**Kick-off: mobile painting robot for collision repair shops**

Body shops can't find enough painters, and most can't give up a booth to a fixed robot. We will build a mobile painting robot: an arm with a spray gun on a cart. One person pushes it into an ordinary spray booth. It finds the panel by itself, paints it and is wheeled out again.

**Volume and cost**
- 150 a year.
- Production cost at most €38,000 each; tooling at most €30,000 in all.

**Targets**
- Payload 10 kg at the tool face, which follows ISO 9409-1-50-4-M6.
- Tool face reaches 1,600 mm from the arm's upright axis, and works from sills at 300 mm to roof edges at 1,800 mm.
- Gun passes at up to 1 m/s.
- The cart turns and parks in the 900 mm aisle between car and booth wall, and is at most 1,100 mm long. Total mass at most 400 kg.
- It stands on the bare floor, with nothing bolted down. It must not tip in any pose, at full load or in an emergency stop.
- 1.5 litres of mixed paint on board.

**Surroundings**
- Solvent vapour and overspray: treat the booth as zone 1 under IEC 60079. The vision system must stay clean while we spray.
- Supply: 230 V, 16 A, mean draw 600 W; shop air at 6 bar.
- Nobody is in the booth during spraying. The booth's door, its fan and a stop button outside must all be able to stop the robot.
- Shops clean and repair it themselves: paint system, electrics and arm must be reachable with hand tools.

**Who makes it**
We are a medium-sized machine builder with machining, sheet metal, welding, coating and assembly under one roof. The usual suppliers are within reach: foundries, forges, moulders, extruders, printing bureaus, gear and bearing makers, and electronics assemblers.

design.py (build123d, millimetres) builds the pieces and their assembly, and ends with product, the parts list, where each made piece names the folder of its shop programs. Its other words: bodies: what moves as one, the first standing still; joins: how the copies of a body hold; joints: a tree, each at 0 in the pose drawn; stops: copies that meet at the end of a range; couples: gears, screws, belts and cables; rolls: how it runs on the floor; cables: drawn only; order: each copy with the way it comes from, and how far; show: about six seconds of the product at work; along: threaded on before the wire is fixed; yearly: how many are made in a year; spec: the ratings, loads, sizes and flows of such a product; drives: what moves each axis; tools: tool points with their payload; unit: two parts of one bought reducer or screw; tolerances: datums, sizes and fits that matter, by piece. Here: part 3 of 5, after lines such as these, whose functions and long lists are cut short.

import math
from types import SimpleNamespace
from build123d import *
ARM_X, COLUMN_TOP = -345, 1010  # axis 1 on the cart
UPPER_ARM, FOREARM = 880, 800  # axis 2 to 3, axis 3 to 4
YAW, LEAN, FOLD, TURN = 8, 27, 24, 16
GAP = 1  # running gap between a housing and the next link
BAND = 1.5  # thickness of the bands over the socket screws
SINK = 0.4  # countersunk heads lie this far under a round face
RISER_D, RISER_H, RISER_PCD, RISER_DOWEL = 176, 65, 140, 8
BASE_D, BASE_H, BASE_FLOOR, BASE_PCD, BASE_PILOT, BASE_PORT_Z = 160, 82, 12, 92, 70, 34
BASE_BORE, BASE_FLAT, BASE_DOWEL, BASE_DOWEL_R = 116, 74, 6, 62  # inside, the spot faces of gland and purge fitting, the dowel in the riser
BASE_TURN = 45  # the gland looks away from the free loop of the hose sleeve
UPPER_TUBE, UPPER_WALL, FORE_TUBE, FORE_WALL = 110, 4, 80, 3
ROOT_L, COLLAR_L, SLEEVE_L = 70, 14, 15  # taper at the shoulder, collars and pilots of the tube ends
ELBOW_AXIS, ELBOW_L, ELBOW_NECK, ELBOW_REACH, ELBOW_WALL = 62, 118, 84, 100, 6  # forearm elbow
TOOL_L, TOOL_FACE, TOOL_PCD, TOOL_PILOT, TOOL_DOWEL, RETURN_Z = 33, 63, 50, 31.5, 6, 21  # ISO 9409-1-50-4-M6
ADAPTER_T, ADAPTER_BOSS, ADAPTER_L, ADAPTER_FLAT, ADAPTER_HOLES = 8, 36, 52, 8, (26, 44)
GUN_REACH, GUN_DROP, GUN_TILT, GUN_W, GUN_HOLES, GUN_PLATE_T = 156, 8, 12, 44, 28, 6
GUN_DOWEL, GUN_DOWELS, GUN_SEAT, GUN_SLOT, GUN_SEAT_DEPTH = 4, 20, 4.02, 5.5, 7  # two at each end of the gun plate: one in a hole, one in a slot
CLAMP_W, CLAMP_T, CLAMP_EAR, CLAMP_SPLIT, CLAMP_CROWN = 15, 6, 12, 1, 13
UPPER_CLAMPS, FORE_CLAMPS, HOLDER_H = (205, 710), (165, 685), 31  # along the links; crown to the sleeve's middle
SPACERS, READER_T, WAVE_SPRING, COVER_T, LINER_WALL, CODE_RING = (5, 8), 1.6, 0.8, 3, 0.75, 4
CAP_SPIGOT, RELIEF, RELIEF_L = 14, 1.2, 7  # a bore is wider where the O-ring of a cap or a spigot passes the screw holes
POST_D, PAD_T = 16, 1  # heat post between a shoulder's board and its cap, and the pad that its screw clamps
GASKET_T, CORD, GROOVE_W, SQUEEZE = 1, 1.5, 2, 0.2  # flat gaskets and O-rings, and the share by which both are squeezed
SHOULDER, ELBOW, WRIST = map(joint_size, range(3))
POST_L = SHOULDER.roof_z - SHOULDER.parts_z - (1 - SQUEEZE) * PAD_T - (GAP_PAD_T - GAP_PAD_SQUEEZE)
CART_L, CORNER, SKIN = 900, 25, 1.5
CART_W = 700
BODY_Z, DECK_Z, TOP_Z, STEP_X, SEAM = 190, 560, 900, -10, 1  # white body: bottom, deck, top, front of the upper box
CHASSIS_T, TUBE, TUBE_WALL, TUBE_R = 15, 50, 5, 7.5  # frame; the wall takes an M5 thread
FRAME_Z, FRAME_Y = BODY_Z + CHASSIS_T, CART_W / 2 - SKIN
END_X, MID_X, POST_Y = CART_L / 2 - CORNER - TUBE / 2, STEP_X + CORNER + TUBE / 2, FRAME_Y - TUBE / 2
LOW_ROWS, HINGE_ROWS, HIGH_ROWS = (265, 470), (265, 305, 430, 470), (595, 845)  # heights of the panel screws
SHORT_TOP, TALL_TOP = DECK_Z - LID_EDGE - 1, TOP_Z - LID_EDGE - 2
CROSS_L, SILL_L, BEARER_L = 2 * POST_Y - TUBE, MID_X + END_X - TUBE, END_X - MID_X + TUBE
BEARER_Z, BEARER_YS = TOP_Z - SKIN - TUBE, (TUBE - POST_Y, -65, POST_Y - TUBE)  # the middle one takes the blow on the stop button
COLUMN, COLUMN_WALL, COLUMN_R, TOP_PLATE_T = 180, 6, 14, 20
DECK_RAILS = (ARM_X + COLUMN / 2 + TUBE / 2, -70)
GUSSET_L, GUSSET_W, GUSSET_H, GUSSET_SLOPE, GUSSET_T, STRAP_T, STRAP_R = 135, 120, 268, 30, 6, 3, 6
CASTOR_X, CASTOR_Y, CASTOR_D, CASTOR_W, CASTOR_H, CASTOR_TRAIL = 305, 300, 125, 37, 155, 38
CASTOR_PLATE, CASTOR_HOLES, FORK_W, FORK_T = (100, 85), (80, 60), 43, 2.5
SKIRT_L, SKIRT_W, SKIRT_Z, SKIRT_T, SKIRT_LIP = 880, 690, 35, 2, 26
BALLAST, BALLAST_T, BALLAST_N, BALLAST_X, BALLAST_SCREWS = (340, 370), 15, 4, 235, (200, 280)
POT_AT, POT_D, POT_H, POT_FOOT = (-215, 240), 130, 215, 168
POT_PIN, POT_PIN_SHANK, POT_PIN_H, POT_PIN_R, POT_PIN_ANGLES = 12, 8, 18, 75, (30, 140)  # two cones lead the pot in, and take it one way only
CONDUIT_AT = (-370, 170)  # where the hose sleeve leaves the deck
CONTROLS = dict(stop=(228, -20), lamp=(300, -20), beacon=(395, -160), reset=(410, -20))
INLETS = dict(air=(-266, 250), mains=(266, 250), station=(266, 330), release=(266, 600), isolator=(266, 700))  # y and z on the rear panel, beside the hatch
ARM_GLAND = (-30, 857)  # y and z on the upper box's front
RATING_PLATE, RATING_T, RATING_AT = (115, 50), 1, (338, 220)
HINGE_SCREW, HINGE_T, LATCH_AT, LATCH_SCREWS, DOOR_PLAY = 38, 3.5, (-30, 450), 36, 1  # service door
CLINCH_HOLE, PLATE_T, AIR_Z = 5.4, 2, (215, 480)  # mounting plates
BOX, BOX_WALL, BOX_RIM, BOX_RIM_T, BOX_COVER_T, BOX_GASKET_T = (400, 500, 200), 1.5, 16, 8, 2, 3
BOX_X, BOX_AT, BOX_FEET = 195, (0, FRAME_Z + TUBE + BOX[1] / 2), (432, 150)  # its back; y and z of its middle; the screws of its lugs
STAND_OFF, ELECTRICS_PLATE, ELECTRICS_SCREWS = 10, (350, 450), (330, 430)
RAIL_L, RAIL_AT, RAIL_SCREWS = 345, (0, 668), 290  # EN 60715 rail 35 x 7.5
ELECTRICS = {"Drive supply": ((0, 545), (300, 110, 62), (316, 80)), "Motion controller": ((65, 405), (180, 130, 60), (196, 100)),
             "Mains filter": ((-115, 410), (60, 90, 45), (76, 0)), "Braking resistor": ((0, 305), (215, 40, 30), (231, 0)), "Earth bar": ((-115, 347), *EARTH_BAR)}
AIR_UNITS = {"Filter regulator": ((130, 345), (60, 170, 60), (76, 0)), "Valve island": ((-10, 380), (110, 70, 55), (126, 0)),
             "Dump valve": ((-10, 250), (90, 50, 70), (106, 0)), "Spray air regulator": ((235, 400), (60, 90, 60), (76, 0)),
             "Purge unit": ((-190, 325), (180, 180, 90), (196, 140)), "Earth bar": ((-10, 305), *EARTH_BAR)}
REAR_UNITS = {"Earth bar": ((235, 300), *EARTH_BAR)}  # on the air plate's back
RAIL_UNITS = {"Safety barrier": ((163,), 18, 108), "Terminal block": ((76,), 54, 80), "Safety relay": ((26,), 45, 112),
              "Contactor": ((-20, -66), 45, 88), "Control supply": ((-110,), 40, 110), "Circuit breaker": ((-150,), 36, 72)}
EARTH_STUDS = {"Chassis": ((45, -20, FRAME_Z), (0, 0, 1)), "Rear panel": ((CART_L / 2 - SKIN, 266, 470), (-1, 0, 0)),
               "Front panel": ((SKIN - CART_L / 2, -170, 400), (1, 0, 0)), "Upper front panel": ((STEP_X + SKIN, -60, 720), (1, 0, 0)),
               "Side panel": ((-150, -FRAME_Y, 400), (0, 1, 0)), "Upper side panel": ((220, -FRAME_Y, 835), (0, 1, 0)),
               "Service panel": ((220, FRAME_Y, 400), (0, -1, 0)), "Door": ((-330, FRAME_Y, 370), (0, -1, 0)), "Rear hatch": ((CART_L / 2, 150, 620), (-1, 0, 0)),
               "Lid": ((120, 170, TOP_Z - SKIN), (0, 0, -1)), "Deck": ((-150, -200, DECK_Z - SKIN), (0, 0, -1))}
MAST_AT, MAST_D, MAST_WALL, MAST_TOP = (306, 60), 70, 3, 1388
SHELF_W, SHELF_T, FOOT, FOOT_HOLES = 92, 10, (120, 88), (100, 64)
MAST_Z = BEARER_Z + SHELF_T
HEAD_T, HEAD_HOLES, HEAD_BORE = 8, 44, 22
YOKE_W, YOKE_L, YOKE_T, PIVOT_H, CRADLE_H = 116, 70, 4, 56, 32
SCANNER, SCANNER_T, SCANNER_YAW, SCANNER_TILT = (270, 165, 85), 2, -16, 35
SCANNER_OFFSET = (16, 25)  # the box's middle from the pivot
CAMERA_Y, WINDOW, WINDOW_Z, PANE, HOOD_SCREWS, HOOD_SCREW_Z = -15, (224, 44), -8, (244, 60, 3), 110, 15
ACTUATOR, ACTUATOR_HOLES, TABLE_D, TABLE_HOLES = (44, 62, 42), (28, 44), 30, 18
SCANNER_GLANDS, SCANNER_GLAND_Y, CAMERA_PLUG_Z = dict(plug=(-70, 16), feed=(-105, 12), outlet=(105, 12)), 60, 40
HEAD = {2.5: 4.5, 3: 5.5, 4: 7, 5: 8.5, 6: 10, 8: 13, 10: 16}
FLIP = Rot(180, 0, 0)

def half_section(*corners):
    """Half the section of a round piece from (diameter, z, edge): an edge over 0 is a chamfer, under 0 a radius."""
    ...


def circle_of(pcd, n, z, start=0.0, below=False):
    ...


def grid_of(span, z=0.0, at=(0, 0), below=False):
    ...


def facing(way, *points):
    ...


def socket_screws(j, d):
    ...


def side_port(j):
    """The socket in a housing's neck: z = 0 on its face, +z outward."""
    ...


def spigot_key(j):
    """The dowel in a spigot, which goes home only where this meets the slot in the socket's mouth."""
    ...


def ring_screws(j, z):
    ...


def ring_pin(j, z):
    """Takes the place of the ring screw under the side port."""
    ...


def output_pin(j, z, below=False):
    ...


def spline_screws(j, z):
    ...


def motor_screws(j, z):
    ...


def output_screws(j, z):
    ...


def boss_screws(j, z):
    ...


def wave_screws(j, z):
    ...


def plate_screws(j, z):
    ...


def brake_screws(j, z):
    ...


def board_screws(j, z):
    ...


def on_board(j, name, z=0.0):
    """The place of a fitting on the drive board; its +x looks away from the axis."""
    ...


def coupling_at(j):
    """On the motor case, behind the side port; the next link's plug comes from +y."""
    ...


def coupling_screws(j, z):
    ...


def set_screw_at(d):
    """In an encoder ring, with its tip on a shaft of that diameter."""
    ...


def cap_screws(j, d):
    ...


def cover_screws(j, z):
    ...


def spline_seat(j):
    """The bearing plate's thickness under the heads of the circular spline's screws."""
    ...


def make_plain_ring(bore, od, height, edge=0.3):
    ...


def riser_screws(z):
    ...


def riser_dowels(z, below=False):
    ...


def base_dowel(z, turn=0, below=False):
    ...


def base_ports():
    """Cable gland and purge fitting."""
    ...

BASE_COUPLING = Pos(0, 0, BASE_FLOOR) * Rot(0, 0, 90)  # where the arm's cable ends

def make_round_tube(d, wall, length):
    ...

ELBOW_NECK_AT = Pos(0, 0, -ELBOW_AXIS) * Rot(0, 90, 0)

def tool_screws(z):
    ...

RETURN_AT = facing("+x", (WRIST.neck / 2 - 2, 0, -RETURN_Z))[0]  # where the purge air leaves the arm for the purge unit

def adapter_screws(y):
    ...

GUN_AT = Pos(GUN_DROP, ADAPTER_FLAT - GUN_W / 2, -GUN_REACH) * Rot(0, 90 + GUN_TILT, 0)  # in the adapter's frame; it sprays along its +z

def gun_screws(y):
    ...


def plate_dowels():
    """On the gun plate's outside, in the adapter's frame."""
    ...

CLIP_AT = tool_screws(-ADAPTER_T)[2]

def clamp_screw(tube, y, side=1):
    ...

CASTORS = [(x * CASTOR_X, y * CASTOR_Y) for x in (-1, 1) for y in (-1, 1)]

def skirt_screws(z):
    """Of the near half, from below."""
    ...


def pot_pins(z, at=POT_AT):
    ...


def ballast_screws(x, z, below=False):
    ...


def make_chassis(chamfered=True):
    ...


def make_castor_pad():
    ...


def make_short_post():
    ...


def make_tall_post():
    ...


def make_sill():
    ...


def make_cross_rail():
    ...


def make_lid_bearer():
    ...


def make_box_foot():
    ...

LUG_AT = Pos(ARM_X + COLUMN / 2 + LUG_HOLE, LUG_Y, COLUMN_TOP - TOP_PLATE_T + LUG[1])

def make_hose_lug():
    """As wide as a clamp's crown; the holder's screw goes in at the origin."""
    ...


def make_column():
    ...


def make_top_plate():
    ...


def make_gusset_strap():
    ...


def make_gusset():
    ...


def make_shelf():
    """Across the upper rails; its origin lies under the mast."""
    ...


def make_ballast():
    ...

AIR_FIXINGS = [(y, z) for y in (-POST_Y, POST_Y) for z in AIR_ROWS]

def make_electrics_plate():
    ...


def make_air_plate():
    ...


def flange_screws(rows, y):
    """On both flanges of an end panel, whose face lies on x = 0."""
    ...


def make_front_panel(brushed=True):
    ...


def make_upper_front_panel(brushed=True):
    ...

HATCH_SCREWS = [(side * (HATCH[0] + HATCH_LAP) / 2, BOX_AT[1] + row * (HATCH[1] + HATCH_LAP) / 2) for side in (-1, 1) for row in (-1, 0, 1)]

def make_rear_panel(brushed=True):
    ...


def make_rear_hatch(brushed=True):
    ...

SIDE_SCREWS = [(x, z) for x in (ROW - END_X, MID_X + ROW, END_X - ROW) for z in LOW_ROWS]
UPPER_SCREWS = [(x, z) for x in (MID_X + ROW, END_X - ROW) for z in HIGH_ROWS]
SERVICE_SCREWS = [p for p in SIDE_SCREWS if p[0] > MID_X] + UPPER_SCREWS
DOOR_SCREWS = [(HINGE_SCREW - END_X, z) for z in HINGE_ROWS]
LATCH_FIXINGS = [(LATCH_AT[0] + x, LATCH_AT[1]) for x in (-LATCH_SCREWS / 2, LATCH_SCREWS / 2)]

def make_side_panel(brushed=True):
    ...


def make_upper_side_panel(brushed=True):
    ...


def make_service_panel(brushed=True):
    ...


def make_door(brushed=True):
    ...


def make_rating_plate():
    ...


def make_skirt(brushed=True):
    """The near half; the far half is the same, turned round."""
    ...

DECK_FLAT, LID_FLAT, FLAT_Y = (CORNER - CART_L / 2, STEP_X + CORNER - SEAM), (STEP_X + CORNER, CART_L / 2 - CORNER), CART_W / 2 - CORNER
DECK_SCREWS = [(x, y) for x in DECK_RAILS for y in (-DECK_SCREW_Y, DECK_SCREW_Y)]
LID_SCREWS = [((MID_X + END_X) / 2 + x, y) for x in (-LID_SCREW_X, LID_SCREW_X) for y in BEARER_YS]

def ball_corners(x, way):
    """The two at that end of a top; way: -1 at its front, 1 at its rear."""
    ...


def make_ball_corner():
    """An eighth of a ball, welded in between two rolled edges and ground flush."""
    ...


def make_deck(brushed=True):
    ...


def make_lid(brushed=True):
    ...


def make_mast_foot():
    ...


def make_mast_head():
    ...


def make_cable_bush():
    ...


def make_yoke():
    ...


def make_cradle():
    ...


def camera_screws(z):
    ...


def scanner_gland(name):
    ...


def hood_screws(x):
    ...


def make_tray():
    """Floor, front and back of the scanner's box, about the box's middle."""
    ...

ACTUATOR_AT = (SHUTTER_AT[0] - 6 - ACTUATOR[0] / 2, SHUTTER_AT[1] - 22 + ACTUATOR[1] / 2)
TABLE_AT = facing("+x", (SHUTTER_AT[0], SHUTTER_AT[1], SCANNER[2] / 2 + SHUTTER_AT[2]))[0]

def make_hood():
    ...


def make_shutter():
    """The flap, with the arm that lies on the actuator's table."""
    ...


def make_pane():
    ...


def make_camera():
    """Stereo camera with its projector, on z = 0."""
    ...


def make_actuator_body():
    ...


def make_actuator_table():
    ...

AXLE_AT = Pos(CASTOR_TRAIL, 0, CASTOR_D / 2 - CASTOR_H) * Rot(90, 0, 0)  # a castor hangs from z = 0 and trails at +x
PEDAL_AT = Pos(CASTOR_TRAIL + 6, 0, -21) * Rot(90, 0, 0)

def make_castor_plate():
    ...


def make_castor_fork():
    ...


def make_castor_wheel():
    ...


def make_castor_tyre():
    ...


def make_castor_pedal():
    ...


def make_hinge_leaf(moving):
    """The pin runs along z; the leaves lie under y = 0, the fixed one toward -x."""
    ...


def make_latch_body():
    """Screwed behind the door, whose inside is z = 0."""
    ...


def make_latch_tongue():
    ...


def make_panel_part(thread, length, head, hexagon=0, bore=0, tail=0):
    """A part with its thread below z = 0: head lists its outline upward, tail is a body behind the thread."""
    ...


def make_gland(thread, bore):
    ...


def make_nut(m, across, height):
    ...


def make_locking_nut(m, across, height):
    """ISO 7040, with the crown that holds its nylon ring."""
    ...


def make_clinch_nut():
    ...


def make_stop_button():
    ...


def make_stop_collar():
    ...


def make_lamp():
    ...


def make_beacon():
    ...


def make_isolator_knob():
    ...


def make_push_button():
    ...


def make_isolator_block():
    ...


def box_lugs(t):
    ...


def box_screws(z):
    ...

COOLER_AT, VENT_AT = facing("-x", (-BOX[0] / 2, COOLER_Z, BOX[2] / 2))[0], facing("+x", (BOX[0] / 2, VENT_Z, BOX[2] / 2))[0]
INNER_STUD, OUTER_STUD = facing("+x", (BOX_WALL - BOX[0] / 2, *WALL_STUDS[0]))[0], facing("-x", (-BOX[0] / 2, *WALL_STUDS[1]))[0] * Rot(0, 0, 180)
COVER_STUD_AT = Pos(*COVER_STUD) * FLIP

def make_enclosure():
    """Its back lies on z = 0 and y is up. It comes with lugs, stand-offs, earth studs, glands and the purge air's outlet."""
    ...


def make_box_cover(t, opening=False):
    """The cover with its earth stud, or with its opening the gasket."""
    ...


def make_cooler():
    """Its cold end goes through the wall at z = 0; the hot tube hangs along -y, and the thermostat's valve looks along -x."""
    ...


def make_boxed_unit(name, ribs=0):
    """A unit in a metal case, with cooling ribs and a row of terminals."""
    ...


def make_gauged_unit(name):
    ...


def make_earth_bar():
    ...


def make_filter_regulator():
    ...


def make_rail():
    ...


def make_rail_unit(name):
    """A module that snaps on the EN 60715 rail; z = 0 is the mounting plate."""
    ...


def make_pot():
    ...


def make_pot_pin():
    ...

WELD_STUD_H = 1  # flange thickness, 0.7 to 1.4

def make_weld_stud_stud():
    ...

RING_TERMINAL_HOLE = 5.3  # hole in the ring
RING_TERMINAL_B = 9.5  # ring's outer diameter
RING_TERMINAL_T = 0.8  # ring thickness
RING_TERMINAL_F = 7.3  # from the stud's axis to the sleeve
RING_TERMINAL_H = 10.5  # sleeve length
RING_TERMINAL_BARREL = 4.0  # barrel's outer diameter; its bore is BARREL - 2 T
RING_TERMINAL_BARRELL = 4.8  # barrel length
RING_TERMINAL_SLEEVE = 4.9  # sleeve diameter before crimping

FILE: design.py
def make_ring_terminal_terminal():
    with BuildPart() as terminal:
        with BuildSketch():
            Circle(RING_TERMINAL_B / 2)
            with Locations((RING_TERMINAL_F / 2 - 0.1, 0)):
                Rectangle(RING_TERMINAL_F - 0.2, 0.85 * RING_TERMINAL_BARREL)  # the neck, which runs into the barrel
            Circle(RING_TERMINAL_HOLE / 2, mode=Mode.SUBTRACT)
        extrude(amount=RING_TERMINAL_T)
        with BuildSketch(Plane.YZ.offset(RING_TERMINAL_F - 0.8)):
            with Locations((0, RING_TERMINAL_BARREL / 2)):
                Circle(RING_TERMINAL_BARREL / 2)
                Circle(RING_TERMINAL_BARREL / 2 - RING_TERMINAL_T, mode=Mode.SUBTRACT)
        extrude(amount=RING_TERMINAL_BARRELL)
    return terminal.part


def make_ring_terminal_sleeve():
    with BuildPart() as sleeve:
        with BuildSketch(Plane.YZ.offset(RING_TERMINAL_F)):
            with Locations((0, RING_TERMINAL_BARREL / 2)):
                Circle(RING_TERMINAL_SLEEVE / 2)
                Circle(RING_TERMINAL_BARREL / 2 + 0.03, mode=Mode.SUBTRACT)
        extrude(amount=RING_TERMINAL_H)
        fillet(sleeve.edges().filter_by(GeomType.CIRCLE).group_by(Axis.X)[-1].sort_by(SortBy.RADIUS)[-1], 0.2)
    return sleeve.part


# ================================================================ screws and pins
def make_screw(kind, m, length):
    """ISO 4762 cap, ISO 7380 button or ISO 10642 countersunk head."""
    shank = [(0, -length), (m, -length, 0.1 * m)]
    head, top = {"ISO4762": ([(m, 0), (HEAD[m], 0), (HEAD[m], m, 0.1 * m)], m),
                 "ISO7380": ([(m, 0), (1.9 * m if m < 6 else 10.5, 0), (1.9 * m if m < 6 else 10.5, 0.1 * m), (1.55 * m, 0.34 * m), (0.9 * m, 0.55 * m)], 0.55 * m),
                 "ISO10642": ([(m, -0.62 * m), (2.24 * m, 0)], 0)}[kind]
    with BuildPart() as screw:
        revolve(half_section(*shank, *head, (0, top)), Axis.Z)
        with BuildSketch(Plane.XY.offset(top)):
            RegularPolygon((0.4 if kind == "ISO4762" else 0.31) * m, 6, major_radius=False)
        extrude(amount=-(0.55 if kind == "ISO4762" else 0.36) * m, mode=Mode.SUBTRACT)
    return screw.part


def make_set_screw(m, length):
    """ISO 4026, below z = 0."""
    with BuildPart() as screw:
        revolve(half_section((0, -length), (m, -length, 0.12 * m), (m, 0), (0, 0)), Axis.Z)
        with BuildSketch():
            RegularPolygon(0.26 * m, 6, major_radius=False)
        extrude(amount=-0.6 * m, mode=Mode.SUBTRACT)
    return screw.part


def make_dowel(d, length):
    with BuildPart() as dowel:
        revolve(half_section((0, 0), (d, 0, 0.1 * d), (d, length, 0.1 * d), (0, length)), Axis.Z)
    return dowel.part


# ================================================================ where each copy sits, and the order of assembly
PLACES, BODIES, ORDER, JOINS, SCREWS, DOWELS = {}, {"cart": []}, [], [], {}, {}
SCREW_NAMES = {"ISO4762": "Cap screw", "ISO7380": "Button screw", "ISO10642": "Countersunk screw"}


def xyz(v):
    return [round(c, 4) for c in v]


def way(frame, local=(0, 0, 1)):
    return xyz((frame * Pos(*local)).position - frame.position)


def place(piece, body, *where):
    """Gives a piece further copies on a body; returns their names."""
    have = PLACES.setdefault(piece, [])
    names = [f"{piece}-{len(have) + k + 1}" for k in range(len(where))]
    have.extend(where)
    BODIES.setdefault(body, []).extend(names)
    return names


def put(steps, names, direction, travel):
    steps.append({"put": names, "from": list(direction), "travel": travel} if steps else {"put": names})
    return names[0]


def fit(steps, piece, body, where, direction=None, travel=60):
    """One copy, or several side by side, that come along their own +z unless another way is given."""
    where = where if isinstance(where, list) else [where]
    return put(steps, place(piece, body, *where), direction or way(where[0]), travel)


def screw(steps, body, kind, m, length, where, frame=Pos(), path=None, grade=""):
    """All but the button screws of the cart's panels are set with thread lock, which in the arm also seals their threads."""
    piece, by_way = f"{SCREW_NAMES[kind]} M{m}x{length}{grade}" + ", thread lock" * (kind != "ISO7380" or body != "cart"), {}
    SCREWS[piece] = (kind, m, length, grade)
    for p in (frame * p for p in where):
        by_way.setdefault(tuple(round(c, 3) + 0 for c in way(p)), []).append(p)
    for same in by_way.values():
        if path:
            steps.append({"put": place(piece, body, *same), "path": path})
        else:
            fit(steps, piece, body, same, travel=length + 2)


def group(name, steps):
    ORDER.append({"group": name, "steps": steps})
    return ["@" + name]


def join(how, first, *others):
    JOINS.extend([first, other, how] for other in others)


def dowel(steps, host, body, d, length, where, proud=0):
    """Pressed into its host at each place, until it stands so far out of it."""
    piece = f"Dowel {d}x{length}"
    DOWELS[piece] = (d, length)
    names = place(piece, body, *[p * Pos(0, 0, proud - length) for p in where])
    put(steps, names, way(where[0]), length + 2)
    join("press", host, *names)


def fit_coupling(steps, j, body, frame):
    fit(steps, "Small bus coupling" if j is WRIST else "Large bus coupling", body, frame, travel=40)
    screw(steps, body, "ISO4762", j.small_m, j.coupling_l, coupling_screws(j, j.coupling_l / 2), frame)


def panel_part(steps, piece, nut, frame, wall, body="cart"):
    """Goes through a wall from outside, and its nut follows from behind."""
    name = fit(steps, piece, body, frame)
    fit(steps, nut, body, frame * Pos(0, 0, -wall) * FLIP, travel=45)
    return name


def stud_at(piece):
    at, normal = EARTH_STUDS[piece]
    return Location(Plane(at, (0, 1, 0) if normal[2] else (0, 0, -1), normal))


def earth_ring(steps, stud, body="cart"):
    ring = stud * Pos(0, 0, WELD_STUD_H)
    put(steps, place("Ring terminal", body, ring) + place("Ring terminal sleeve", body, ring), way(stud), 15)  # fitted after coating
    for part, z in (("Washer M5", RING_TERMINAL_T), ("Locking nut M5", RING_TERMINAL_T + 1)):
        fit(steps, part, body, ring * Pos(0, 0, z), travel=15)


def earthed(steps, piece, where, body="cart", corners=()):
    """A piece with its ball corners, its own earth stud, and the ring of its earth wire."""
    name, stud = fit(steps, piece, body, where), stud_at(piece)
    join("weld", name, *[fit(steps, "Ball corner", body, where * corner) for corner in corners])
    join("weld", fit(steps, "Earth stud", body, stud, travel=15), name)
    earth_ring(steps, stud, body)
    return name


def earthed_panel(steps, piece, where, direction):
    panel = []
    name = earthed(panel, piece, where)
    put(steps, group(piece.lower(), panel), direction, 60)
    return name


def clinch_nuts(steps, sheet, places):
    """Behind a sheet; each place's +z points to the screw."""
    join("press", sheet, *[fit(steps, "Clinch nut M4", "cart", p * FLIP, travel=10) for p in places])


def lay_frame():
    steps = []
    chassis = earthed(steps, "Chassis", Pos(0, 0, BODY_Z))
    for x, y in CASTORS:
        join("weld", chassis, fit(steps, "Castor pad", "cart", Pos(x, y, CASTOR_H), (0, 0, -1)))
    column = fit(steps, "Column", "cart", Pos(ARM_X, 0, FRAME_Z))
    top = fit(steps, "Top plate", "cart", Pos(ARM_X, 0, COLUMN_TOP - TOP_PLATE_T))
    join("weld", column, chassis, top)
    join("weld", top, fit(steps, "Hose lug", "cart", LUG_AT, (1, 0, 0)))
    posts = {(x, s): fit(steps, "Short post" if x < 0 else "Tall post", "cart", Pos(x, s * POST_Y, FRAME_Z) * Rot(0, 0, 90 + 90 * s)) for x in (-END_X, MID_X, END_X) for s in (-1, 1)}
    join("weld", chassis, *posts.values())
    along_x, along_y = Rot(0, 90, 0) * Rot(0, 0, 90), Rot(90, 0, 0)  # a tube's holes look up
    join("weld", chassis, *[fit(steps, "Enclosure foot", "cart", Pos(BOX_X, s * BOX_FEET[0] / 2, FRAME_Z + TUBE / 2) * along_x, (0, 0, 1)) for s in (-1, 1)])
    sills = [fit(steps, "Sill", "cart", Pos(TUBE / 2 - END_X, s * POST_Y, SHORT_TOP - TUBE / 2) * along_x, (0, 0, 1)) for s in (-1, 1)]
    for s, sill in zip((-1, 1), sills):
        join("weld", sill, posts[-END_X, s], posts[MID_X, s])
    deck_rails = [fit(steps, "Cross rail", "cart", Pos(x, CROSS_L / 2, DECK_Z - SKIN - TUBE / 2) * along_y, (0, 0, 1)) for x in DECK_RAILS]
    for rail in deck_rails:
        join("weld", rail, *sills)
    join("weld", column, deck_rails[0])
    root = Pos(ARM_X + COLUMN / 2, 0, DECK_Z - SKIN)
    gussets = [fit(steps, "Gusset", "cart", root * Pos(0, y, 0) * along_y, (1, 0, 0)) for y in (GUSSET_W / 2, GUSSET_T - GUSSET_W / 2)]
    join("weld", column, *gussets)
    join("weld", fit(steps, "Gusset strap", "cart", root * Pos(0, GUSSET_W / 2, 0) * along_y, (1, 0, 0)), *gussets)
    top_rails = [fit(steps, "Cross rail", "cart", Pos(x, CROSS_L / 2, BEARER_Z - TUBE / 2) * along_y, (0, 0, 1), 100) for x in (MID_X, END_X)]
    for x, rail in zip((MID_X, END_X), top_rails):
        join("weld", rail, posts[x, -1], posts[x, 1])
    join("weld", fit(steps, "Shelf", "cart", Pos(*MAST_AT, BEARER_Z)), *top_rails)
    for y in BEARER_YS:
        join("weld", fit(steps, "Lid bearer", "cart", Pos(MID_X - TUBE / 2, y, BEARER_Z + TUBE / 2) * along_x, (0, 0, 1)), *top_rails)
    return group("frame", steps)


def box_at(y, z, depth):
    return Pos(BOX_X + depth, y, z) * Location(Plane.YZ)


def electrics_at(y, z):
    return box_at(y, z, STAND_OFF + PLATE_T)


def air_at(y, z):
    return Location(Plane((MID_X - TUBE / 2 - PLATE_T, y, z), (0, -1, 0), (-1, 0, 0)))


def rear_at(y, z):
    return Location(Plane((MID_X - TUBE / 2, y, z), (0, 1, 0), (1, 0, 0)))


def lay_units(steps, plate, units, frame_at):
    for name, (at, _, span) in units.items():
        clinch_nuts(steps, plate, [frame_at(*at) * p for p in grid_of(span, -PLATE_T)])
        fit(steps, name, "cart", frame_at(*at))
        screw(steps, "cart", "ISO4762", 4, 8, grid_of(span, 3), frame_at(*at))

def lay_cart():
    steps, upright = [], Rot(90, 0, 0)
    put(steps, lay_frame(), (0, 0, 1), 0)
    for k, (x, y) in enumerate(CASTORS, 1):
        top = Pos(x, y, CASTOR_H)
        parts = (place("Castor plate", "cart", top) + place("Castor fork", f"fork {k}", top) + place("Castor wheel", f"wheel {k}", top * AXLE_AT)
                 + place("Castor tyre", f"wheel {k}", top * AXLE_AT) + place("Castor pedal", f"pedal {k}", top * PEDAL_AT))
        put(steps, parts, (0, 0, -1), 40)
        screw(steps, "cart", "ISO4762", 8, 16, grid_of(CASTOR_HOLES, -3, below=True), top)
    for turn in (Pos(), Rot(0, 0, 180)):
        fit(steps, "Skirt", "cart", turn, (0, 0, -1), 200)
        screw(steps, "cart", "ISO7380", 5, 12, skirt_screws(BODY_Z - SKIRT_T), turn)
    for k in range(1, BALLAST_N + 1):
        fit(steps, "Ballast plate", "cart", Pos(BALLAST_X, 0, BODY_Z - k * BALLAST_T), (0, 0, -1), 100)
    screw(steps, "cart", "ISO4762", 10, 70, ballast_screws(BALLAST_X, BODY_Z - BALLAST_N * BALLAST_T, below=True))
    join("press", "Chassis-1", *(pins := place("Pot pin", "cart", *pot_pins(FRAME_Z))))
    put(steps, pins, (0, 0, 1), 20)

    plate = []
    sheet = fit(plate, "Electrics plate", "cart", box_at(0, 0, STAND_OFF))
    clinch_nuts(plate, sheet, [electrics_at(*RAIL_AT) * p for p in grid_of((RAIL_SCREWS, 0), -PLATE_T)])
    rail = fit(plate, "Mounting rail", "cart", electrics_at(*RAIL_AT))
    screw(plate, "cart", "ISO7380", 4, 6, grid_of((RAIL_SCREWS, 0), 1), electrics_at(*RAIL_AT))
    lay_units(plate, sheet, ELECTRICS, electrics_at)
    for name, (spots, _, _) in RAIL_UNITS.items():
        join("snap", rail, *[fit(plate, name, "cart", electrics_at(RAIL_AT[0] + y, RAIL_AT[1]), travel=20) for y in spots])
    box = []
    fit(box, "Enclosure", "cart", BOX_BACK)
    panel_part(box, "Vortex cooler", "Lock nut M20", BOX_BACK * COOLER_AT, BOX_WALL)
    panel_part(box, "Relief vent", "Lock nut M40", BOX_BACK * VENT_AT, BOX_WALL)
    put(box, group("electrics", plate), (1, 0, 0), BOX[2])
    screw(box, "cart", "ISO7380", 5, 8, grid_of(ELECTRICS_SCREWS), electrics_at(*BOX_AT))
    for stud in (INNER_STUD, OUTER_STUD):
        earth_ring(box, BOX_BACK * stud)
    put(steps, group("enclosure", box), (1, 0, 0), 300)
    screw(steps, "cart", "ISO7380", 5, 10, box_lugs(3), BOX_BACK)

    plate = []
    sheet = fit(plate, "Air plate", "cart", Pos(MID_X - TUBE / 2 - PLATE_T, 0, 0) * Location(Plane.YZ))
    lay_units(plate, sheet, AIR_UNITS, air_at)
    lay_units(plate, sheet, REAR_UNITS, rear_at)
    steps.append({"put": group("air", plate), "path": [[-20, 0, 0], [0, CART_W, 0]]})
    screw(steps, "cart", "ISO7380", 5, 10, [air_at(*p) for p in AIR_FIXINGS], path=[[-120, 0, 0], [0, CART_W, 0]])
    steps.append({"put": place("Pressure pot", "cart", Pos(*POT_AT, FRAME_Z)), "path": [[0, 0, POT_PIN_H + 3], [0, 220, 0]]})  # lifts off its pins, and out by the door
    join("rests", "Pressure pot-1", "Chassis-1")

    front, upper, rear = Pos(-CART_L / 2, 0, 0), Pos(STEP_X, 0, 0), Pos(CART_L / 2, 0, 0) * Rot(0, 0, 180)
    earthed_panel(steps, "Front panel", front, (-1, 0, 0))
    screw(steps, "cart", "ISO7380", 5, 10, flange_screws(HINGE_ROWS, CART_W / 2)[:len(HINGE_ROWS)], front)
    panel = []
    clinch_nuts(panel, earthed(panel, "Rear panel", rear), facing("+x", *[(CART_L / 2 - SKIN, *p) for p in HATCH_SCREWS]))
    outside = {name: facing("+x", (CART_L / 2, *at))[0] for name, at in INLETS.items()}
    panel_part(panel, "Air inlet", "Lock nut M16", outside["air"], SKIN)
    panel_part(panel, "Cable gland M20", "Lock nut M20", outside["mains"], SKIN)
    panel_part(panel, "Isolator knob", "Isolator block", outside["isolator"], SKIN)
    panel_part(panel, "Brake release button", "Lock nut M22", outside["release"], SKIN)
    panel_part(panel, "Station socket", "Lock nut M20", outside["station"], SKIN)
    put(steps, group("rear", panel), (1, 0, 0), 80)
    screw(steps, "cart", "ISO7380", 5, 10, flange_screws(LOW_ROWS + HIGH_ROWS, CART_W / 2), rear)
    fit(steps, "Enclosure gasket", "cart", BOX_BACK * Pos(0, 0, BOX[2]), travel=80)  # through the hatch's opening
    cover = []
    fit(cover, "Enclosure cover", "cart", BOX_COVER)
    earth_ring(cover, BOX_COVER * COVER_STUD_AT)
    put(steps, group("enclosure cover", cover), (1, 0, 0), 80)
    screw(steps, "cart", "ISO7380", 5, 10, box_screws(BOX_COVER_T), BOX_COVER)
    earthed_panel(steps, "Rear hatch", Pos(CART_L / 2, 0, 0) * Location(Plane.YZ), (1, 0, 0))
    screw(steps, "cart", "ISO7380", 4, 8, facing("+x", *[(CART_L / 2 + SKIN, *p) for p in HATCH_SCREWS]))
    panel = []
    earthed(panel, "Deck", Pos(0, 0, DECK_Z), corners=ball_corners(DECK_FLAT[0], -1))
    panel_part(panel, "Sleeve gland M40", "Lock nut M40", Pos(*CONDUIT_AT, DECK_Z), SKIN)
    put(steps, group("deck", panel), (0, 0, 1), 520)
    screw(steps, "cart", "ISO7380", 5, 10, [Pos(*p, DECK_Z) for p in DECK_SCREWS])
    panel = []
    earthed(panel, "Upper front panel", upper)
    panel_part(panel, "Cable gland M20", "Lock nut M20", facing("-x", (STEP_X, *ARM_GLAND))[0], SKIN)
    steps.append({"put": group("upper front", panel), "path": [[-40, 0, 0], [0, 0, 480]]})
    screw(steps, "cart", "ISO7380", 5, 10, flange_screws(HIGH_ROWS, CART_W / 2), upper)

    mast = []
    foot = fit(mast, "Mast foot", "cart", Pos(*MAST_AT, MAST_Z))
    join("weld", fit(mast, "Mast", "cart", Pos(*MAST_AT, MAST_Z + SHELF_T)), foot, fit(mast, "Mast head", "cart", YOKE_AT * Pos(0, 0, -HEAD_T)))
    put(steps, group("mast", mast), (0, 0, 1), 60)
    screw(steps, "cart", "ISO4762", 8, 20, grid_of(FOOT_HOLES, MAST_Z + SHELF_T, MAST_AT))
    lid = []
    earthed(lid, "Lid", Pos(0, 0, TOP_Z), corners=ball_corners(LID_FLAT[0], -1) + ball_corners(LID_FLAT[1], 1))
    fit(lid, "Stop button collar", "cart", Pos(*CONTROLS["stop"], TOP_Z))
    panel_part(lid, "Emergency stop button", "Lock nut M22", Pos(*CONTROLS["stop"], TOP_Z + 2), SKIN + 2)
    panel_part(lid, "Fault lamp", "Lock nut M22", Pos(*CONTROLS["lamp"], TOP_Z), SKIN)
    panel_part(lid, "Beacon", "Lock nut M22", Pos(*CONTROLS["beacon"], TOP_Z), SKIN)
    panel_part(lid, "Reset button", "Lock nut M22", Pos(*CONTROLS["reset"], TOP_Z), SKIN)
    put(steps, group("lid", lid), (0, 0, 1), 560)
    screw(steps, "cart", "ISO7380", 5, 10, [Pos(*p, TOP_Z) for p in LID_SCREWS])

    near, far = Pos(0, -FRAME_Y, 0) * upright, Pos(0, CART_W / 2, 0) * upright
    side = earthed_panel(steps, "Side panel", near, (0, -1, 0))
    earthed_panel(steps, "Upper side panel", near, (0, -1, 0))
    screw(steps, "cart", "ISO7380", 5, 10, [Pos(*p, SKIN) for p in SIDE_SCREWS + UPPER_SCREWS], near)
    join("glue", side, fit(steps, "Rating plate", "cart", near * Pos(*RATING_AT, SKIN)))
    earthed_panel(steps, "Service panel", far, (0, 1, 0))
    screw(steps, "cart", "ISO7380", 5, 10, [Pos(*p) * FLIP for p in SERVICE_SCREWS], far)
    door = []
    earthed(door, "Door", far, "door")
    for z in (sum(HINGE_ROWS[:2]) / 2, sum(HINGE_ROWS[2:]) / 2):
        put(door, place("Hinge fixed leaf", "cart", DOOR_AXIS * Pos(0, 0, z)) + place("Hinge moving leaf", "door", DOOR_AXIS * Pos(0, 0, z)), (0, 1, 0), 20)
    screw(door, "door", "ISO10642", 5, 12, [Pos(*p, -HINGE_T) * FLIP for p in DOOR_SCREWS], far)
    fit(door, "Locking nut M5", "door", [far * Pos(*p, SKIN) for p in DOOR_SCREWS], travel=12)
    put(door, place("Latch body", "door", LATCH) + place("Latch tongue", "latch", LATCH), (0, -1, 0), 20)
    screw(door, "door", "ISO7380", 4, 8, [Pos(*p) * FLIP for p in LATCH_FIXINGS], far)
    steps.append({"put": group("door", door), "path": [[0, 0, -18], [0, 70, 0]]})
    screw(steps, "cart", "ISO10642", 5, 12, flange_screws(HINGE_ROWS, CART_W / 2 + HINGE_T)[len(HINGE_ROWS):], front)
    return steps


def lay_scanner(steps):
    box, hood, top = [], [], SCANNER[2] / 2
    tray = fit(box, "Scanner tray", "cart", SCANNER_AT)
    clinch_nuts(box, tray, [SCANNER_AT * p for p in hood_screws(SCANNER[0] / 2 - 2 * SCANNER_T)])
    join("glue", tray, fit(box, "Scanner window", "cart", SCANNER_AT * facing("+y", (0, SCANNER_T - SCANNER[1] / 2, WINDOW_Z))[0], travel=20))
    for name in SCANNER_GLANDS:
        panel_part(box, "Cable gland M16", "Lock nut M16", SCANNER_AT * scanner_gland(name), SCANNER_T)
    fit(box, "3D camera", "cart", SCANNER_AT * Pos(0, 0, SCANNER_T - top), travel=90)
    fit(box, "Scanner cradle", "cart", SCANNER_AT * Pos(-SCANNER_OFFSET[0], -SCANNER_OFFSET[1], -top) * FLIP)
    screw(box, "cart", "ISO4762", 5, 12, camera_screws(-top - YOKE_T), SCANNER_AT)
    fit(hood, "Scanner hood", "cart", SCANNER_AT)
    put(hood, place("Shutter actuator body", "cart", SCANNER_AT) + place("Shutter actuator table", "shutter", SCANNER_AT * TABLE_AT), way(SCANNER_AT), 30)
    screw(hood, "cart", "ISO7380", 4, 8, grid_of(ACTUATOR_HOLES, top - SCANNER_T, ACTUATOR_AT, below=True), SCANNER_AT)
    put(box, group("hood", hood), way(SCANNER_AT), 100)
    screw(box, "cart", "ISO7380", 4, 8, hood_screws(SCANNER[0] / 2), SCANNER_AT)
    fit(box, "Shutter", "shutter", SCANNER_AT, way(SCANNER_AT, (0, -1, 0)))
    screw(box, "shutter", "ISO7380", 4, 6, grid_of((0, TABLE_HOLES), SCANNER_T), SCANNER_AT * TABLE_AT)
    fit(steps, "Scanner yoke", "cart", YOKE_AT)
    screw(steps, "cart", "ISO4762", 6, 12, grid_of((HEAD_HOLES, 0), YOKE_T), YOKE_AT)
    join("press", "Mast head-1", fit(steps, "Cable bush", "cart", YOKE_AT * Pos(0, 0, YOKE_T), travel=20))
    put(steps, group("scanner", box), (0, 0, 1), 80)
    for bolt in facing("+x", (YOKE_W / 2, 0, PIVOT_H)) + facing("-x", (-YOKE_W / 2, 0, PIVOT_H)):
        screw(steps, "cart", "ISO4762", 8, 20, [bolt], YOKE_AT)
        nut = YOKE_AT * bolt * Pos(0, 0, -2 * YOKE_T) * FLIP
        steps.append({"put": place("Locking nut M8", "cart", nut), "path": [way(nut, (0, 0, 16)), way(SCANNER_AT, (0, 160, 0))]})


def dress_spigot(steps, host, j, body, socket):
    """Its key and its O-ring."""
    dowel(steps, host, body, j.pin, j.key_l, [socket * spigot_key(j)], j.key_l / 2)
    fit(steps, f"{j.name} spigot O-ring", body, socket * Pos(0, 0, j.groove_z + GROOVE_W / 2), way(socket, (0, 0, -1)), j.depth + 2)


def lay_joint(axis):
    """Builds one joint aside. Its housing is on one link, its output on the other, its rotor turns between them."""
    j, case, out, rotor, front, back = axis.size, axis.case_body, axis.out_body, f"{axis.name} rotor", way(axis.case, (0, 0, -1)), way(axis.case)
    at = lambda z: axis.case * Pos(0, 0, z)
    turned = lambda z: axis.out * Pos(0, 0, z)
    part = lambda steps, name, body, where, direction=back, travel=j.top: fit(steps, f"{j.name} {name}", body, where, direction, travel)

    def bearing(steps, size, outer_body, inner_body, z, direction):
        rings = place(f"{BEARINGS[size]} outer ring", outer_body, at(z)) + place(f"{BEARINGS[size]} inner ring", inner_body, at(z))
        put(steps, rings, direction, 70)
        return rings

    def code_ring(name, body, where, shaft_d):
        part(motor, name, body, where, travel=15)
        fit(motor, "Set screw M2.5x4, thread lock", body, where * set_screw_at(shaft_d), travel=15)

    shaft, plate, cam, drive, stator, motor, board, flange, housed = ([] for _ in range(9))
    spindle = part(shaft, "rotor shaft", rotor, at(j.case_z - j.wave_recess))
    axis.rotor = part(shaft, "motor rotor", rotor, at(j.stack_z - 2))
    rear = bearing(shaft, j.rear, case, rotor, j.rear_z, back)  # pressed on while the bare shaft stands on the anvil; stator and end plate slip over it
    axis.cam = part(cam, "wave generator", rotor, at(j.spline_z))
    pilot = bearing(cam, j.pilot, rotor, out, j.pilot_z, back)
    part(drive, "bearing plate", case, at(j.case_z))
    forward = bearing(drive, j.front, case, rotor, j.front_z, front)
    part(drive, "bearing retainer", case, at(j.case_z), front, 15)
    put(drive, group(f"{axis.name} rotor", shaft), back, 30)
    put(drive, group(f"{axis.name} wave generator", cam), front, 30)
    screw(drive, rotor, "ISO4762", j.wave_m, j.wave_l, wave_screws(j, j.spline_z), axis.case)
    motor_case = part(stator, "motor case", case, at(j.motor_z))
    axis.stator = part(stator, "motor stator", case, at(j.stack_z))
    part(plate, "end plate", case, at(j.plate_z))
    part(plate, "wave spring", case, at(j.rear_z + j.rear[2]), front, 15)

    # The gear maker's order, with the output face down: the round flexspline goes into the circular spline, and the wave generator is turned in last
    put(motor, place(f"{j.name} crossed roller outer ring", case, at(j.lip)) + place(f"{j.name} crossed roller inner ring", out, turned(j.lip)), back, 0)
    axis.flexspline = part(motor, "flexspline", out, turned(j.boss_z))
    tube = part(motor, "hollow shaft", out, turned(j.boss_z + j.boss_t))
    screw(motor, out, "ISO4762", j.out_m, j.boss_l, boss_screws(j, j.boss_z + j.boss_t + j.clamp_t), axis.out, grade=" 12.9")
    part(motor, "gear case", case, at(j.boss_z))
    part(motor, "circular spline", case, at(j.spline_z))
    put(motor, group(f"{axis.name} drive", drive), back, j.top)
    screw(motor, case, "ISO4762", j.ring_m, j.spline_l, spline_screws(j, j.case_z + spline_seat(j)), axis.case)
    put(motor, group(f"{axis.name} stator", stator), back, j.top)
    screw(motor, case, "ISO4762", j.small_m, j.flange_l, motor_screws(j, j.motor_z + j.flange), axis.case)
    put(motor, group(f"{axis.name} end plate", plate), back, 60)
    screw(motor, case, "ISO4762", j.small_m, j.plate_l, plate_screws(j, j.brake_z), axis.case)
    put(motor, place(f"{j.name} brake body", case, at(j.brake_z)) + place(f"{j.name} brake disc", rotor, at(j.brake_z)), back, 40)
    screw(motor, case, "ISO4762", j.brake_m, j.brake_l, brake_screws(j, j.back_z), axis.case)
    code_ring("motor encoder ring", rotor, at(j.code_z), j.code_seat - 0.03)
    kind = "Small" if j is WRIST else "Large"
    fit(motor, f"Spacer M{j.small_m}x{SPACERS[0]}", case, [axis.case * p for p in board_screws(j, j.back_z)], travel=15)
    fit(motor, f"{kind} encoder reader", case, at(j.reader_z), travel=15)
    code_ring("output encoder ring", out, turned(j.output_z) * Rot(0, 0, -90), j.pilot[0] - 1.53)
    fit(motor, f"Spacer M{j.small_m}x{SPACERS[1]}", case, [axis.case * p for p in board_screws(j, j.reader_z + READER_T)], travel=15)
    fit(board, f"{kind} drive board", case, at(j.board_z))
    fit(board, f"{kind} cable grip", case, axis.case * on_board(j, "grip", j.parts_z), travel=15)
    screw(board, case, "ISO7380", j.small_m, j.grip_l, [on_board(j, "grip", j.board_z) * FLIP], axis.case)
    if j is SHOULDER:
        foot, pad = axis.case * on_board(j, "post", j.parts_z), (1 - SQUEEZE) * PAD_T
        fit(board, "Thermal pad", case, foot, travel=15)
        post = fit(board, "Heat post", case, foot * Pos(0, 0, pad), travel=15)
        screw(board, case, "ISO7380", 3, 8, [Pos(0, 0, -j.board_t) * FLIP], foot)
        join("glue", post, fit(board, "Gap pad", case, foot * Pos(0, 0, pad + POST_L), travel=15))
    put(motor, group(f"{axis.name} board", board), back, 15)
    screw(motor, case, "ISO4762", j.small_m, 25, board_screws(j, j.parts_z), axis.case)

    housing = part(housed, "housing", case, axis.case)
    dowel(housed, housing, case, j.ring_m, j.ring_pin_l, [axis.case * p for p in ring_pin(j, 0)])
    put(housed, group(f"{axis.name} cartridge", motor), back, j.top)
    screw(housed, case, "ISO4762", j.ring_m, j.ring_l, ring_screws(j, j.ring_m + 0.5), axis.case)
    fit_coupling(housed, j, case, axis.case * coupling_at(j))
    seal = part(housed, "shaft seal", case, at(1.5), front, 15)
    hub = part(flange, "output flange", out, axis.out)
    dowel(flange, hub, out, j.pin, j.out_pin_l, [axis.out * p for p in output_pin(j, j.lip)], j.out_pin_l / 2)
    dress_spigot(flange, hub, j, out, turned(-GAP))
    put(housed, group(f"{axis.name} flange", flange), front, 25)
    screw(housed, out, "ISO4762", j.out_m, j.out_l, output_screws(j, -GAP - j.disc), axis.out, grade=" 12.9")
    liner = part(housed, "cable liner", out, turned(j.liner_z), front, j.top)
    join("glue", spindle, axis.rotor)
    join("glue", motor_case, axis.stator)
    join("glue", tube, liner)
    join("press", spindle, forward[1], rear[1])
    join("press", axis.cam, pilot[0])
    join("press", housing, seal)
    return group(axis.name, housed)


def close_joint(steps, axis):
    j, body, cap = axis.size, axis.case_body, []
    fit(cap, f"{j.name} cap", body, axis.case * Pos(0, 0, j.body))
    fit(cap, f"{j.name} cap O-ring", body, axis.case * Pos(0, 0, j.body - CAP_SPIGOT + 2 + GROOVE_W / 2), way(axis.case, (0, 0, -1)), 10)
    put(steps, group(f"{axis.name} cap", cap), way(axis.case), 40)
    screw(steps, body, "ISO10642", j.small_m, j.cap_l, cap_screws(j, j.od - 2 * SINK), axis.case)
    fit(steps, f"{j.name} cover gasket", body, axis.case * Pos(0, 0, j.gasket_z), travel=15)
    fit(steps, f"{j.name} cover", body, axis.case * Pos(0, 0, j.cover_z), travel=15)
    screw(steps, body, "ISO10642", 3, 8, cover_screws(j, j.top), axis.case)


def lock_socket(steps, j, body, socket):
    """The radial screws of a spigot in its socket, and the band that is stretched over them."""
    screw(steps, body, "ISO10642", j.socket_m, j.socket_l, socket_screws(j, j.neck - 2 * BAND - 2 * SINK), socket)
    steps.append({"put": place(f"{j.name} band", body, socket * Pos(0, 0, 0.3 - j.depth)), "in_place": "opened"})


def lay_holder(steps, body, crown):
    """Returns the middle of its eye."""
    fit(steps, "Hose holder", body, crown, travel=15)
    screw(steps, body, "ISO4762", 5, 16, [Pos(0, 0, 10)], crown)
    return crown * Pos(0, 0, HOLDER_H)


def lay_clamp(steps, kind, tube, body, frame):
    """A hose clamp round a tube along the frame's z, with its holder toward +y."""
    frame, ear = frame * Pos(0, 0, -CLAMP_W / 2), CLAMP_SPLIT + 9
    halves = [fit(steps, f"{kind} clamp half", body, frame * turn, way(frame * turn, (0, 1, 0)), tube / 2) for turn in (Pos(), Rot(0, 0, 180))]
    screw(steps, body, "ISO4762", 5, 20, [turn * clamp_screw(tube, ear) for turn in (Pos(), Rot(0, 0, 180))], frame)
    join("clamp", f"{kind} tube-1", *halves)
    return lay_holder(steps, body, frame * facing("+y", (0, tube / 2 + CLAMP_CROWN, CLAMP_W / 2))[0])


def lay_arm(steps):
    """From the base out. Each joint and link comes wired and tested, and is plugged to the one before it as its spigot goes in."""
    one, two, three, four, five, six = AXES
    foot = Pos(ARM_X, 0, COLUMN_TOP)
    dowel(steps, "Top plate-1", "cart", RISER_DOWEL, 24, [foot * p for p in riser_dowels(0)], 10)
    riser = fit(steps, "Riser", "cart", foot)
    screw(steps, "cart", "ISO4762", 8, 45, riser_screws(25), foot)
    dowel(steps, riser, "cart", BASE_DOWEL, 14, [foot * p for p in base_dowel(RISER_H, BASE_TURN)], 6)
    fit(steps, "Base", "cart", BASE_AT)
    screw(steps, "cart", "ISO4762", 8, 30, circle_of(BASE_PCD, 8, BASE_FLOOR), BASE_AT)
    fit_coupling(steps, SHOULDER, "cart", BASE_AT * BASE_COUPLING)
    for piece, port in zip(("Cable gland M20", "Purge fitting"), base_ports()):
        fit(steps, piece, "cart", BASE_AT * port, travel=15)
    put(steps, lay_joint(one), (0, 0, 1), 30)
    lock_socket(steps, SHOULDER, "cart", BASE_AT * Pos(0, 0, BASE_H))
    put(steps, lay_joint(two), way(two.case), 30)
    lock_socket(steps, SHOULDER, "shoulder", one.case * side_port(SHOULDER))

    link, root, end = [], two.case * side_port(SHOULDER), three.case * side_port(ELBOW)
    first, tube, last = fit(link, "Upper arm root", "upper arm", root), fit(link, "Upper arm tube", "upper arm", root * Pos(0, 0, ROOT_L)), fit(link, "Upper arm end", "upper arm", end, way(root))
    join("weld", tube, first, last)
    dress_spigot(link, first, SHOULDER, "upper arm", root)
    dress_spigot(link, last, ELBOW, "upper arm", end)
    put(steps, group("upper arm", link), way(root), 30)
    lock_socket(steps, SHOULDER, "upper arm", root)
    put(steps, lay_joint(three), way(root), 30)
    lock_socket(steps, ELBOW, "upper arm", end)

    link, neck, end = [], ELBOW_AT * ELBOW_NECK_AT, four.case * side_port(WRIST)
    first, tube, last = fit(link, "Forearm elbow", "forearm", ELBOW_AT), fit(link, "Forearm tube", "forearm", neck * Pos(0, 0, ELBOW_REACH)), fit(link, "Forearm end", "forearm", end, way(neck))
    join("weld", tube, first, last)
    dress_spigot(link, last, WRIST, "forearm", end)
    put(steps, group("forearm", link), way(ELBOW_AT, (0, 0, -1)), 30)
    lock_socket(steps, ELBOW, "forearm", ELBOW_AT)
    put(steps, lay_joint(four), way(neck), 30)
    lock_socket(steps, WRIST, "forearm", end)
    for before, axis in ((four, five), (five, six)):
        put(steps, lay_joint(axis), way(before.case, (0, 0, -1)), 30)
        lock_socket(steps, WRIST, axis.case_body, axis.case * side_port(WRIST))
    fit(steps, "Tool flange", "tool", TOOL_AT, way(TOOL_AT, (0, 0, -1)))
    lock_socket(steps, WRIST, "tool", TOOL_AT)
    fit(steps, "Purge return fitting", "tool", TOOL_AT * RETURN_AT, travel=15)
    for axis in AXES:
        close_joint(steps, axis)

    gun, plate = [], []
    dowel(gun, fit(gun, "Gun adapter", "tool", ADAPTER_AT), "tool", TOOL_DOWEL, 14, [ADAPTER_AT * Pos(0, TOOL_PCD / 2, 0)], 6)
    put(steps, group("gun adapter", gun), way(ADAPTER_AT, (0, 0, -1)), 20)
    fit(steps, "Hose clip", "tool", ADAPTER_AT * CLIP_AT, travel=30)
    screw(steps, "tool", "ISO4762", 6, 16, [*[tool_screws(-ADAPTER_T)[k] for k in (0, 1, 3)], CLIP_AT * Pos(0, 0, 1)], ADAPTER_AT)
    dowel(plate, fit(plate, "Gun plate", "tool", ADAPTER_AT), "tool", GUN_DOWEL, 2 * GUN_PLATE_T, [ADAPTER_AT * p for p in plate_dowels()])
    put(steps, group("gun plate", plate), way(ADAPTER_AT, (0, 1, 0)), 30)
    screw(steps, "tool", "ISO4762", 6, 16, adapter_screws(ADAPTER_FLAT + GUN_PLATE_T), ADAPTER_AT)
    fit(steps, "Spray gun", "tool", ADAPTER_AT * GUN_AT, way(ADAPTER_AT, (0, -1, 0)), 30)
    screw(steps, "tool", "ISO4762", 6, 16, gun_screws(GUN_W / 2 + GUN_PLATE_T), ADAPTER_AT * GUN_AT)
    return ([lay_clamp(steps, "Upper arm", UPPER_TUBE, "upper arm", root * Pos(0, 0, z - SHOULDER.reach) * Rot(0, 0, 180)) for z in UPPER_CLAMPS]
            + [lay_clamp(steps, "Forearm", FORE_TUBE, "forearm", neck * Pos(0, 0, z) * Rot(0, 0, turn)) for z, turn in zip(FORE_CLAMPS, (-90, 180))])


def chain():
    """The six axes: the frame of each housing, and of its output."""
    def axis(name, size, case, out, case_body, out_body, span, bent, speed):
        return SimpleNamespace(name=name, size=size, case=case, out=out, case_body=case_body, out_body=out_body, span=span, bent=bent, speed=speed)

    hung = lambda out: out * Pos(0, 0, -GAP) * side_port(WRIST).inverse()  # the next wrist housing, by its side port
    out1 = BASE_AT * Pos(0, 0, BASE_H + GAP)
    case1 = out1 * Rot(0, 0, YAW - 90 - BASE_TURN)
    out2 = case1 * side_port(SHOULDER) * Pos(0, 0, GAP)
    case2 = out2 * Rot(0, 0, 180 - LEAN)
    case3 = case2 * Pos(UPPER_ARM, 0, SHOULDER.port - ELBOW.port) * Rot(0, 0, 180)
    out3 = case3 * Rot(0, 0, -FOLD)
    case4 = out3 * Pos(FOREARM, 0, WRIST.port - ELBOW_AXIS - GAP) * Rot(0, 180, 0)
    out4 = case4 * Rot(0, 0, 180 - LEAN - FOLD)
    out5 = hung(out4) * Rot(0, 0, 90 + TURN)
    return [axis("base", SHOULDER, case1, out1, "shoulder", "cart", 360, YAW, 120),
            axis("shoulder", SHOULDER, case2, out2, "upper arm", "shoulder", 360, -LEAN, 120),
            axis("elbow", ELBOW, case3, out3, "upper arm", "forearm", 330, 180 - FOLD, 180),  # the wrist can't pass the shoulder
            axis("wrist pitch", WRIST, case4, out4, "forearm", "wrist", 380, -LEAN - FOLD, 180),
            axis("wrist yaw", WRIST, hung(out4), out5, "wrist", "hand", 360, TURN, 180),
            axis("tool roll", WRIST, hung(out5), hung(out5) * Rot(0, 0, 180), "hand", "tool", 450, 0, 180)]


BEARINGS = {(60, 78, 10): "Bearing 6812", (50, 65, 7): "Bearing 6810", (40, 52, 7): "Bearing 6808", (35, 44, 5): "Bearing 6707",
            (30, 37, 4): "Bearing 6706", (25, 32, 4): "Bearing 6705", (15, 21, 4): "Bearing 6702"}
BASE_AT = Pos(ARM_X, 0, COLUMN_TOP + RISER_H) * Rot(0, 0, BASE_TURN)
AXES = chain()
ELBOW_AT, TOOL_AT = AXES[2].out * Pos(0, 0, -GAP), AXES[5].out * Pos(0, 0, -GAP)
ADAPTER_AT = TOOL_AT * Pos(0, 0, -TOOL_L)
YOKE_AT = Pos(*MAST_AT, MAST_TOP + HEAD_T) * Rot(0, 0, SCANNER_YAW)
SCANNER_AT = YOKE_AT * Pos(0, 0, PIVOT_H) * Rot(SCANNER_TILT, 0, 0) * Pos(*SCANNER_OFFSET, CRADLE_H + SCANNER[2] / 2)
BOX_BACK, BOX_COVER = box_at(*BOX_AT, 0), box_at(*BOX_AT, BOX[2] + (1 - SQUEEZE) * BOX_GASKET_T)
DOOR_AXIS = Pos(-END_X, CART_W / 2 + HINGE_T, 0)
LATCH = Location(Plane((LATCH_AT[0], FRAME_Y, LATCH_AT[1]), (-1, 0, 0), (0, 1, 0)))

MAIN_STEPS = lay_cart()
lay_scanner(MAIN_STEPS)
GUIDE = lay_holder(MAIN_STEPS, "cart", LUG_AT)
HOLDERS = lay_arm(MAIN_STEPS)
ORDER.extend(MAIN_STEPS)


def copies(piece, shape):
    return [where * shape for where in PLACES[piece]]


if __name__ == "__main__":
    assembly = Compound(children=[
        *copies("Chassis", make_chassis()),  # Chassis
        *copies("Earth stud", make_weld_stud_stud()),  # Earth stud
        *copies("Ring terminal", make_ring_terminal_terminal()),  # Ring terminal
        *copies("Ring terminal sleeve", make_ring_terminal_sleeve()),  # Ring terminal sleeve
        *copies("Washer M5", make_plain_ring(5.3, 10, 1, 0.1)),  # Washer M5
        *copies("Locking nut M5", make_locking_nut(5, 8, 4.7)),  # Locking nut M5
        *copies("Castor pad", make_castor_pad()),  # Castor pad
        *copies("Column", make_column()),  # Column
        *copies("Top plate", make_top_plate()),  # Top plate
        *copies("Hose lug", make_hose_lug()),  # Hose lug
        *copies("Enclosure foot", make_box_foot()),  # Enclosure foot
        *copies("Short post", make_short_post()),  # Short post
        *copies("Tall post", make_tall_post()),  # Tall post
        *copies("Sill", make_sill()),  # Sill
        *copies("Cross rail", make_cross_rail()),  # Cross rail
        *copies("Gusset", make_gusset()),  # Gusset
        *copies("Gusset strap", make_gusset_strap()),  # Gusset strap
        *copies("Shelf", make_shelf()),  # Shelf
        *copies("Lid bearer", make_lid_bearer()),  # Lid bearer
        *copies("Castor plate", make_castor_plate()),  # Castor plate
        *copies("Castor fork", make_castor_fork()),  # Castor fork
        *copies("Castor wheel", make_castor_wheel()),  # Castor wheel
        *copies("Castor tyre", make_castor_tyre()),  # Castor tyre
        *copies("Castor pedal", make_castor_pedal()),  # Castor pedal
        *copies("Skirt", make_skirt()),  # Skirt
        *copies("Ballast plate", make_ballast()),  # Ballast plate
        *copies("Pot pin", make_pot_pin()),  # Pot pin
        *copies("Enclosure", make_enclosure()),  # Enclosure
        *copies("Enclosure gasket", make_box_cover(BOX_GASKET_T, opening=True)),  # Enclosure gasket
        *copies("Vortex cooler", make_cooler()),  # Vortex cooler
        *copies("Relief vent", make_panel_part(40, 10, [(44, 4), (56, 4), (56, 46, -4)], 46)),  # Relief vent
        *copies("Enclosure cover", make_box_cover(BOX_COVER_T)),  # Enclosure cover
        *copies("Electrics plate", make_electrics_plate()),  # Electrics plate
        *copies("Clinch nut M4", make_clinch_nut()),  # Clinch nut M4
        *copies("Mounting rail", make_rail()),  # Mounting rail
        *copies("Drive supply", make_boxed_unit("Drive supply", 16)),  # Drive supply
        *copies("Motion controller", make_boxed_unit("Motion controller", 14)),  # Motion controller
        *copies("Mains filter", make_boxed_unit("Mains filter")),  # Mains filter
        *copies("Braking resistor", make_boxed_unit("Braking resistor", 20)),  # Braking resistor
        *copies("Earth bar", make_earth_bar()),  # Earth bar

        *copies("Circuit breaker", make_rail_unit("Circuit breaker")),  # Circuit breaker
        *copies("Control supply", make_rail_unit("Control supply")),  # Control supply
        *copies("Contactor", make_rail_unit("Contactor")),  # Contactor
        *copies("Safety relay", make_rail_unit("Safety relay")),  # Safety relay
        *copies("Safety barrier", make_rail_unit("Safety barrier")),  # Safety barrier
        *copies("Terminal block", make_rail_unit("Terminal block")),  # Terminal block
        *copies("Air plate", make_air_plate()),  # Air plate
        *copies("Filter regulator", make_filter_regulator()),  # Filter regulator
        *copies("Valve island", make_boxed_unit("Valve island")),  # Valve island
        *copies("Dump valve", make_boxed_unit("Dump valve")),  # Dump valve
        *copies("Spray air regulator", make_gauged_unit("Spray air regulator")),  # Spray air regulator
        *copies("Purge unit", make_boxed_unit("Purge unit")),  # Purge unit
        *copies("Pressure pot", make_pot()),  # Pressure pot
        *copies("Front panel", make_front_panel()),  # Front panel
        *copies("Rear panel", make_rear_panel()),  # Rear panel
        *copies("Rear hatch", make_rear_hatch()),  # Rear hatch
        *copies("Air inlet", make_panel_part(16, 12, [(15, 4), (15, 16), (11, 16), (11, 38)], 22, 7)),  # Air inlet
        *copies("Lock nut M16", make_nut(16, 22, 4)),  # Lock nut M16
        *copies("Cable gland M20", make_gland(20, 11.5)),  # Cable gland M20
        *copies("Lock nut M20", make_nut(20, 26, 4)),  # Lock nut M20
        *copies("Isolator knob", make_isolator_knob()),  # Isolator knob
        *copies("Isolator block", make_isolator_block()),  # Isolator block
        *copies("Brake release button", make_push_button()),  # Brake release button
        *copies("Station socket", make_panel_part(20, 12, [(26, 0), (26, 4), (21, 4), (21, 18, 1)], tail=8)),  # Station socket
        *copies("Deck", make_deck()),  # Deck
        *copies("Sleeve gland M40", make_gland(40, 28)),  # Sleeve gland M40
        *copies("Lock nut M40", make_nut(40, 46, 4)),  # Lock nut M40
        *copies("Ball corner", make_ball_corner()),  # Ball corner
        *copies("Upper front panel", make_upper_front_panel()),  # Upper front panel
        *copies("Mast foot", make_mast_foot()),  # Mast foot
        *copies("Mast", make_round_tube(MAST_D, MAST_WALL, MAST_TOP - MAST_Z - SHELF_T)),  # Mast
        *copies("Mast head", make_mast_head()),  # Mast head
        *copies("Lid", make_lid()),  # Lid
        *copies("Stop button collar", make_stop_collar()),  # Stop button collar
        *copies("Emergency stop button", make_stop_button()),  # Emergency stop button
        *copies("Lock nut M22", make_nut(22, 28, 4)),  # Lock nut M22
        *copies("Fault lamp", make_lamp()),  # Fault lamp
        *copies("Beacon", make_beacon()),  # Beacon
        *copies("Reset button", make_push_button()),  # Reset button
        *copies("Side panel", make_side_panel()),  # Side panel
        *copies("Upper side panel", make_upper_side_panel()),  # Upper side panel
        *copies("Rating plate", make_rating_plate()),  # Rating plate
        *copies("Service panel", make_service_panel()),  # Service panel
        *copies("Door", make_door()),  # Door
        *copies("Hinge fixed leaf", make_hinge_leaf(False)),  # Hinge fixed leaf
        *copies("Hinge moving leaf", make_hinge_leaf(True)),  # Hinge moving leaf
        *copies("Latch body", make_latch_body()),  # Latch body
        *copies("Latch tongue", make_latch_tongue()),  # Latch tongue
        *copies("Scanner tray", make_tray()),  # Scanner tray
        *copies("Scanner window", make_pane()),  # Scanner window
        *copies("Cable gland M16", make_gland(16, 8)),  # Cable gland M16
        *copies("3D camera", make_camera()),  # 3D camera
        *copies("Scanner cradle", make_cradle()),  # Scanner cradle
        *copies("Scanner hood", make_hood()),  # Scanner hood
        *copies("Shutter actuator body", make_actuator_body()),  # Shutter actuator body
        *copies("Shutter actuator table", make_actuator_table()),  # Shutter actuator table
        *copies("Shutter", make_shutter()),  # Shutter
        *copies("Scanner yoke", make_yoke()),  # Scanner yoke
        *copies("Cable bush", make_cable_bush()),  # Cable bush
        *copies("Locking nut M8", make_locking_nut(8, 13, 6.8)),  # Locking nut M8
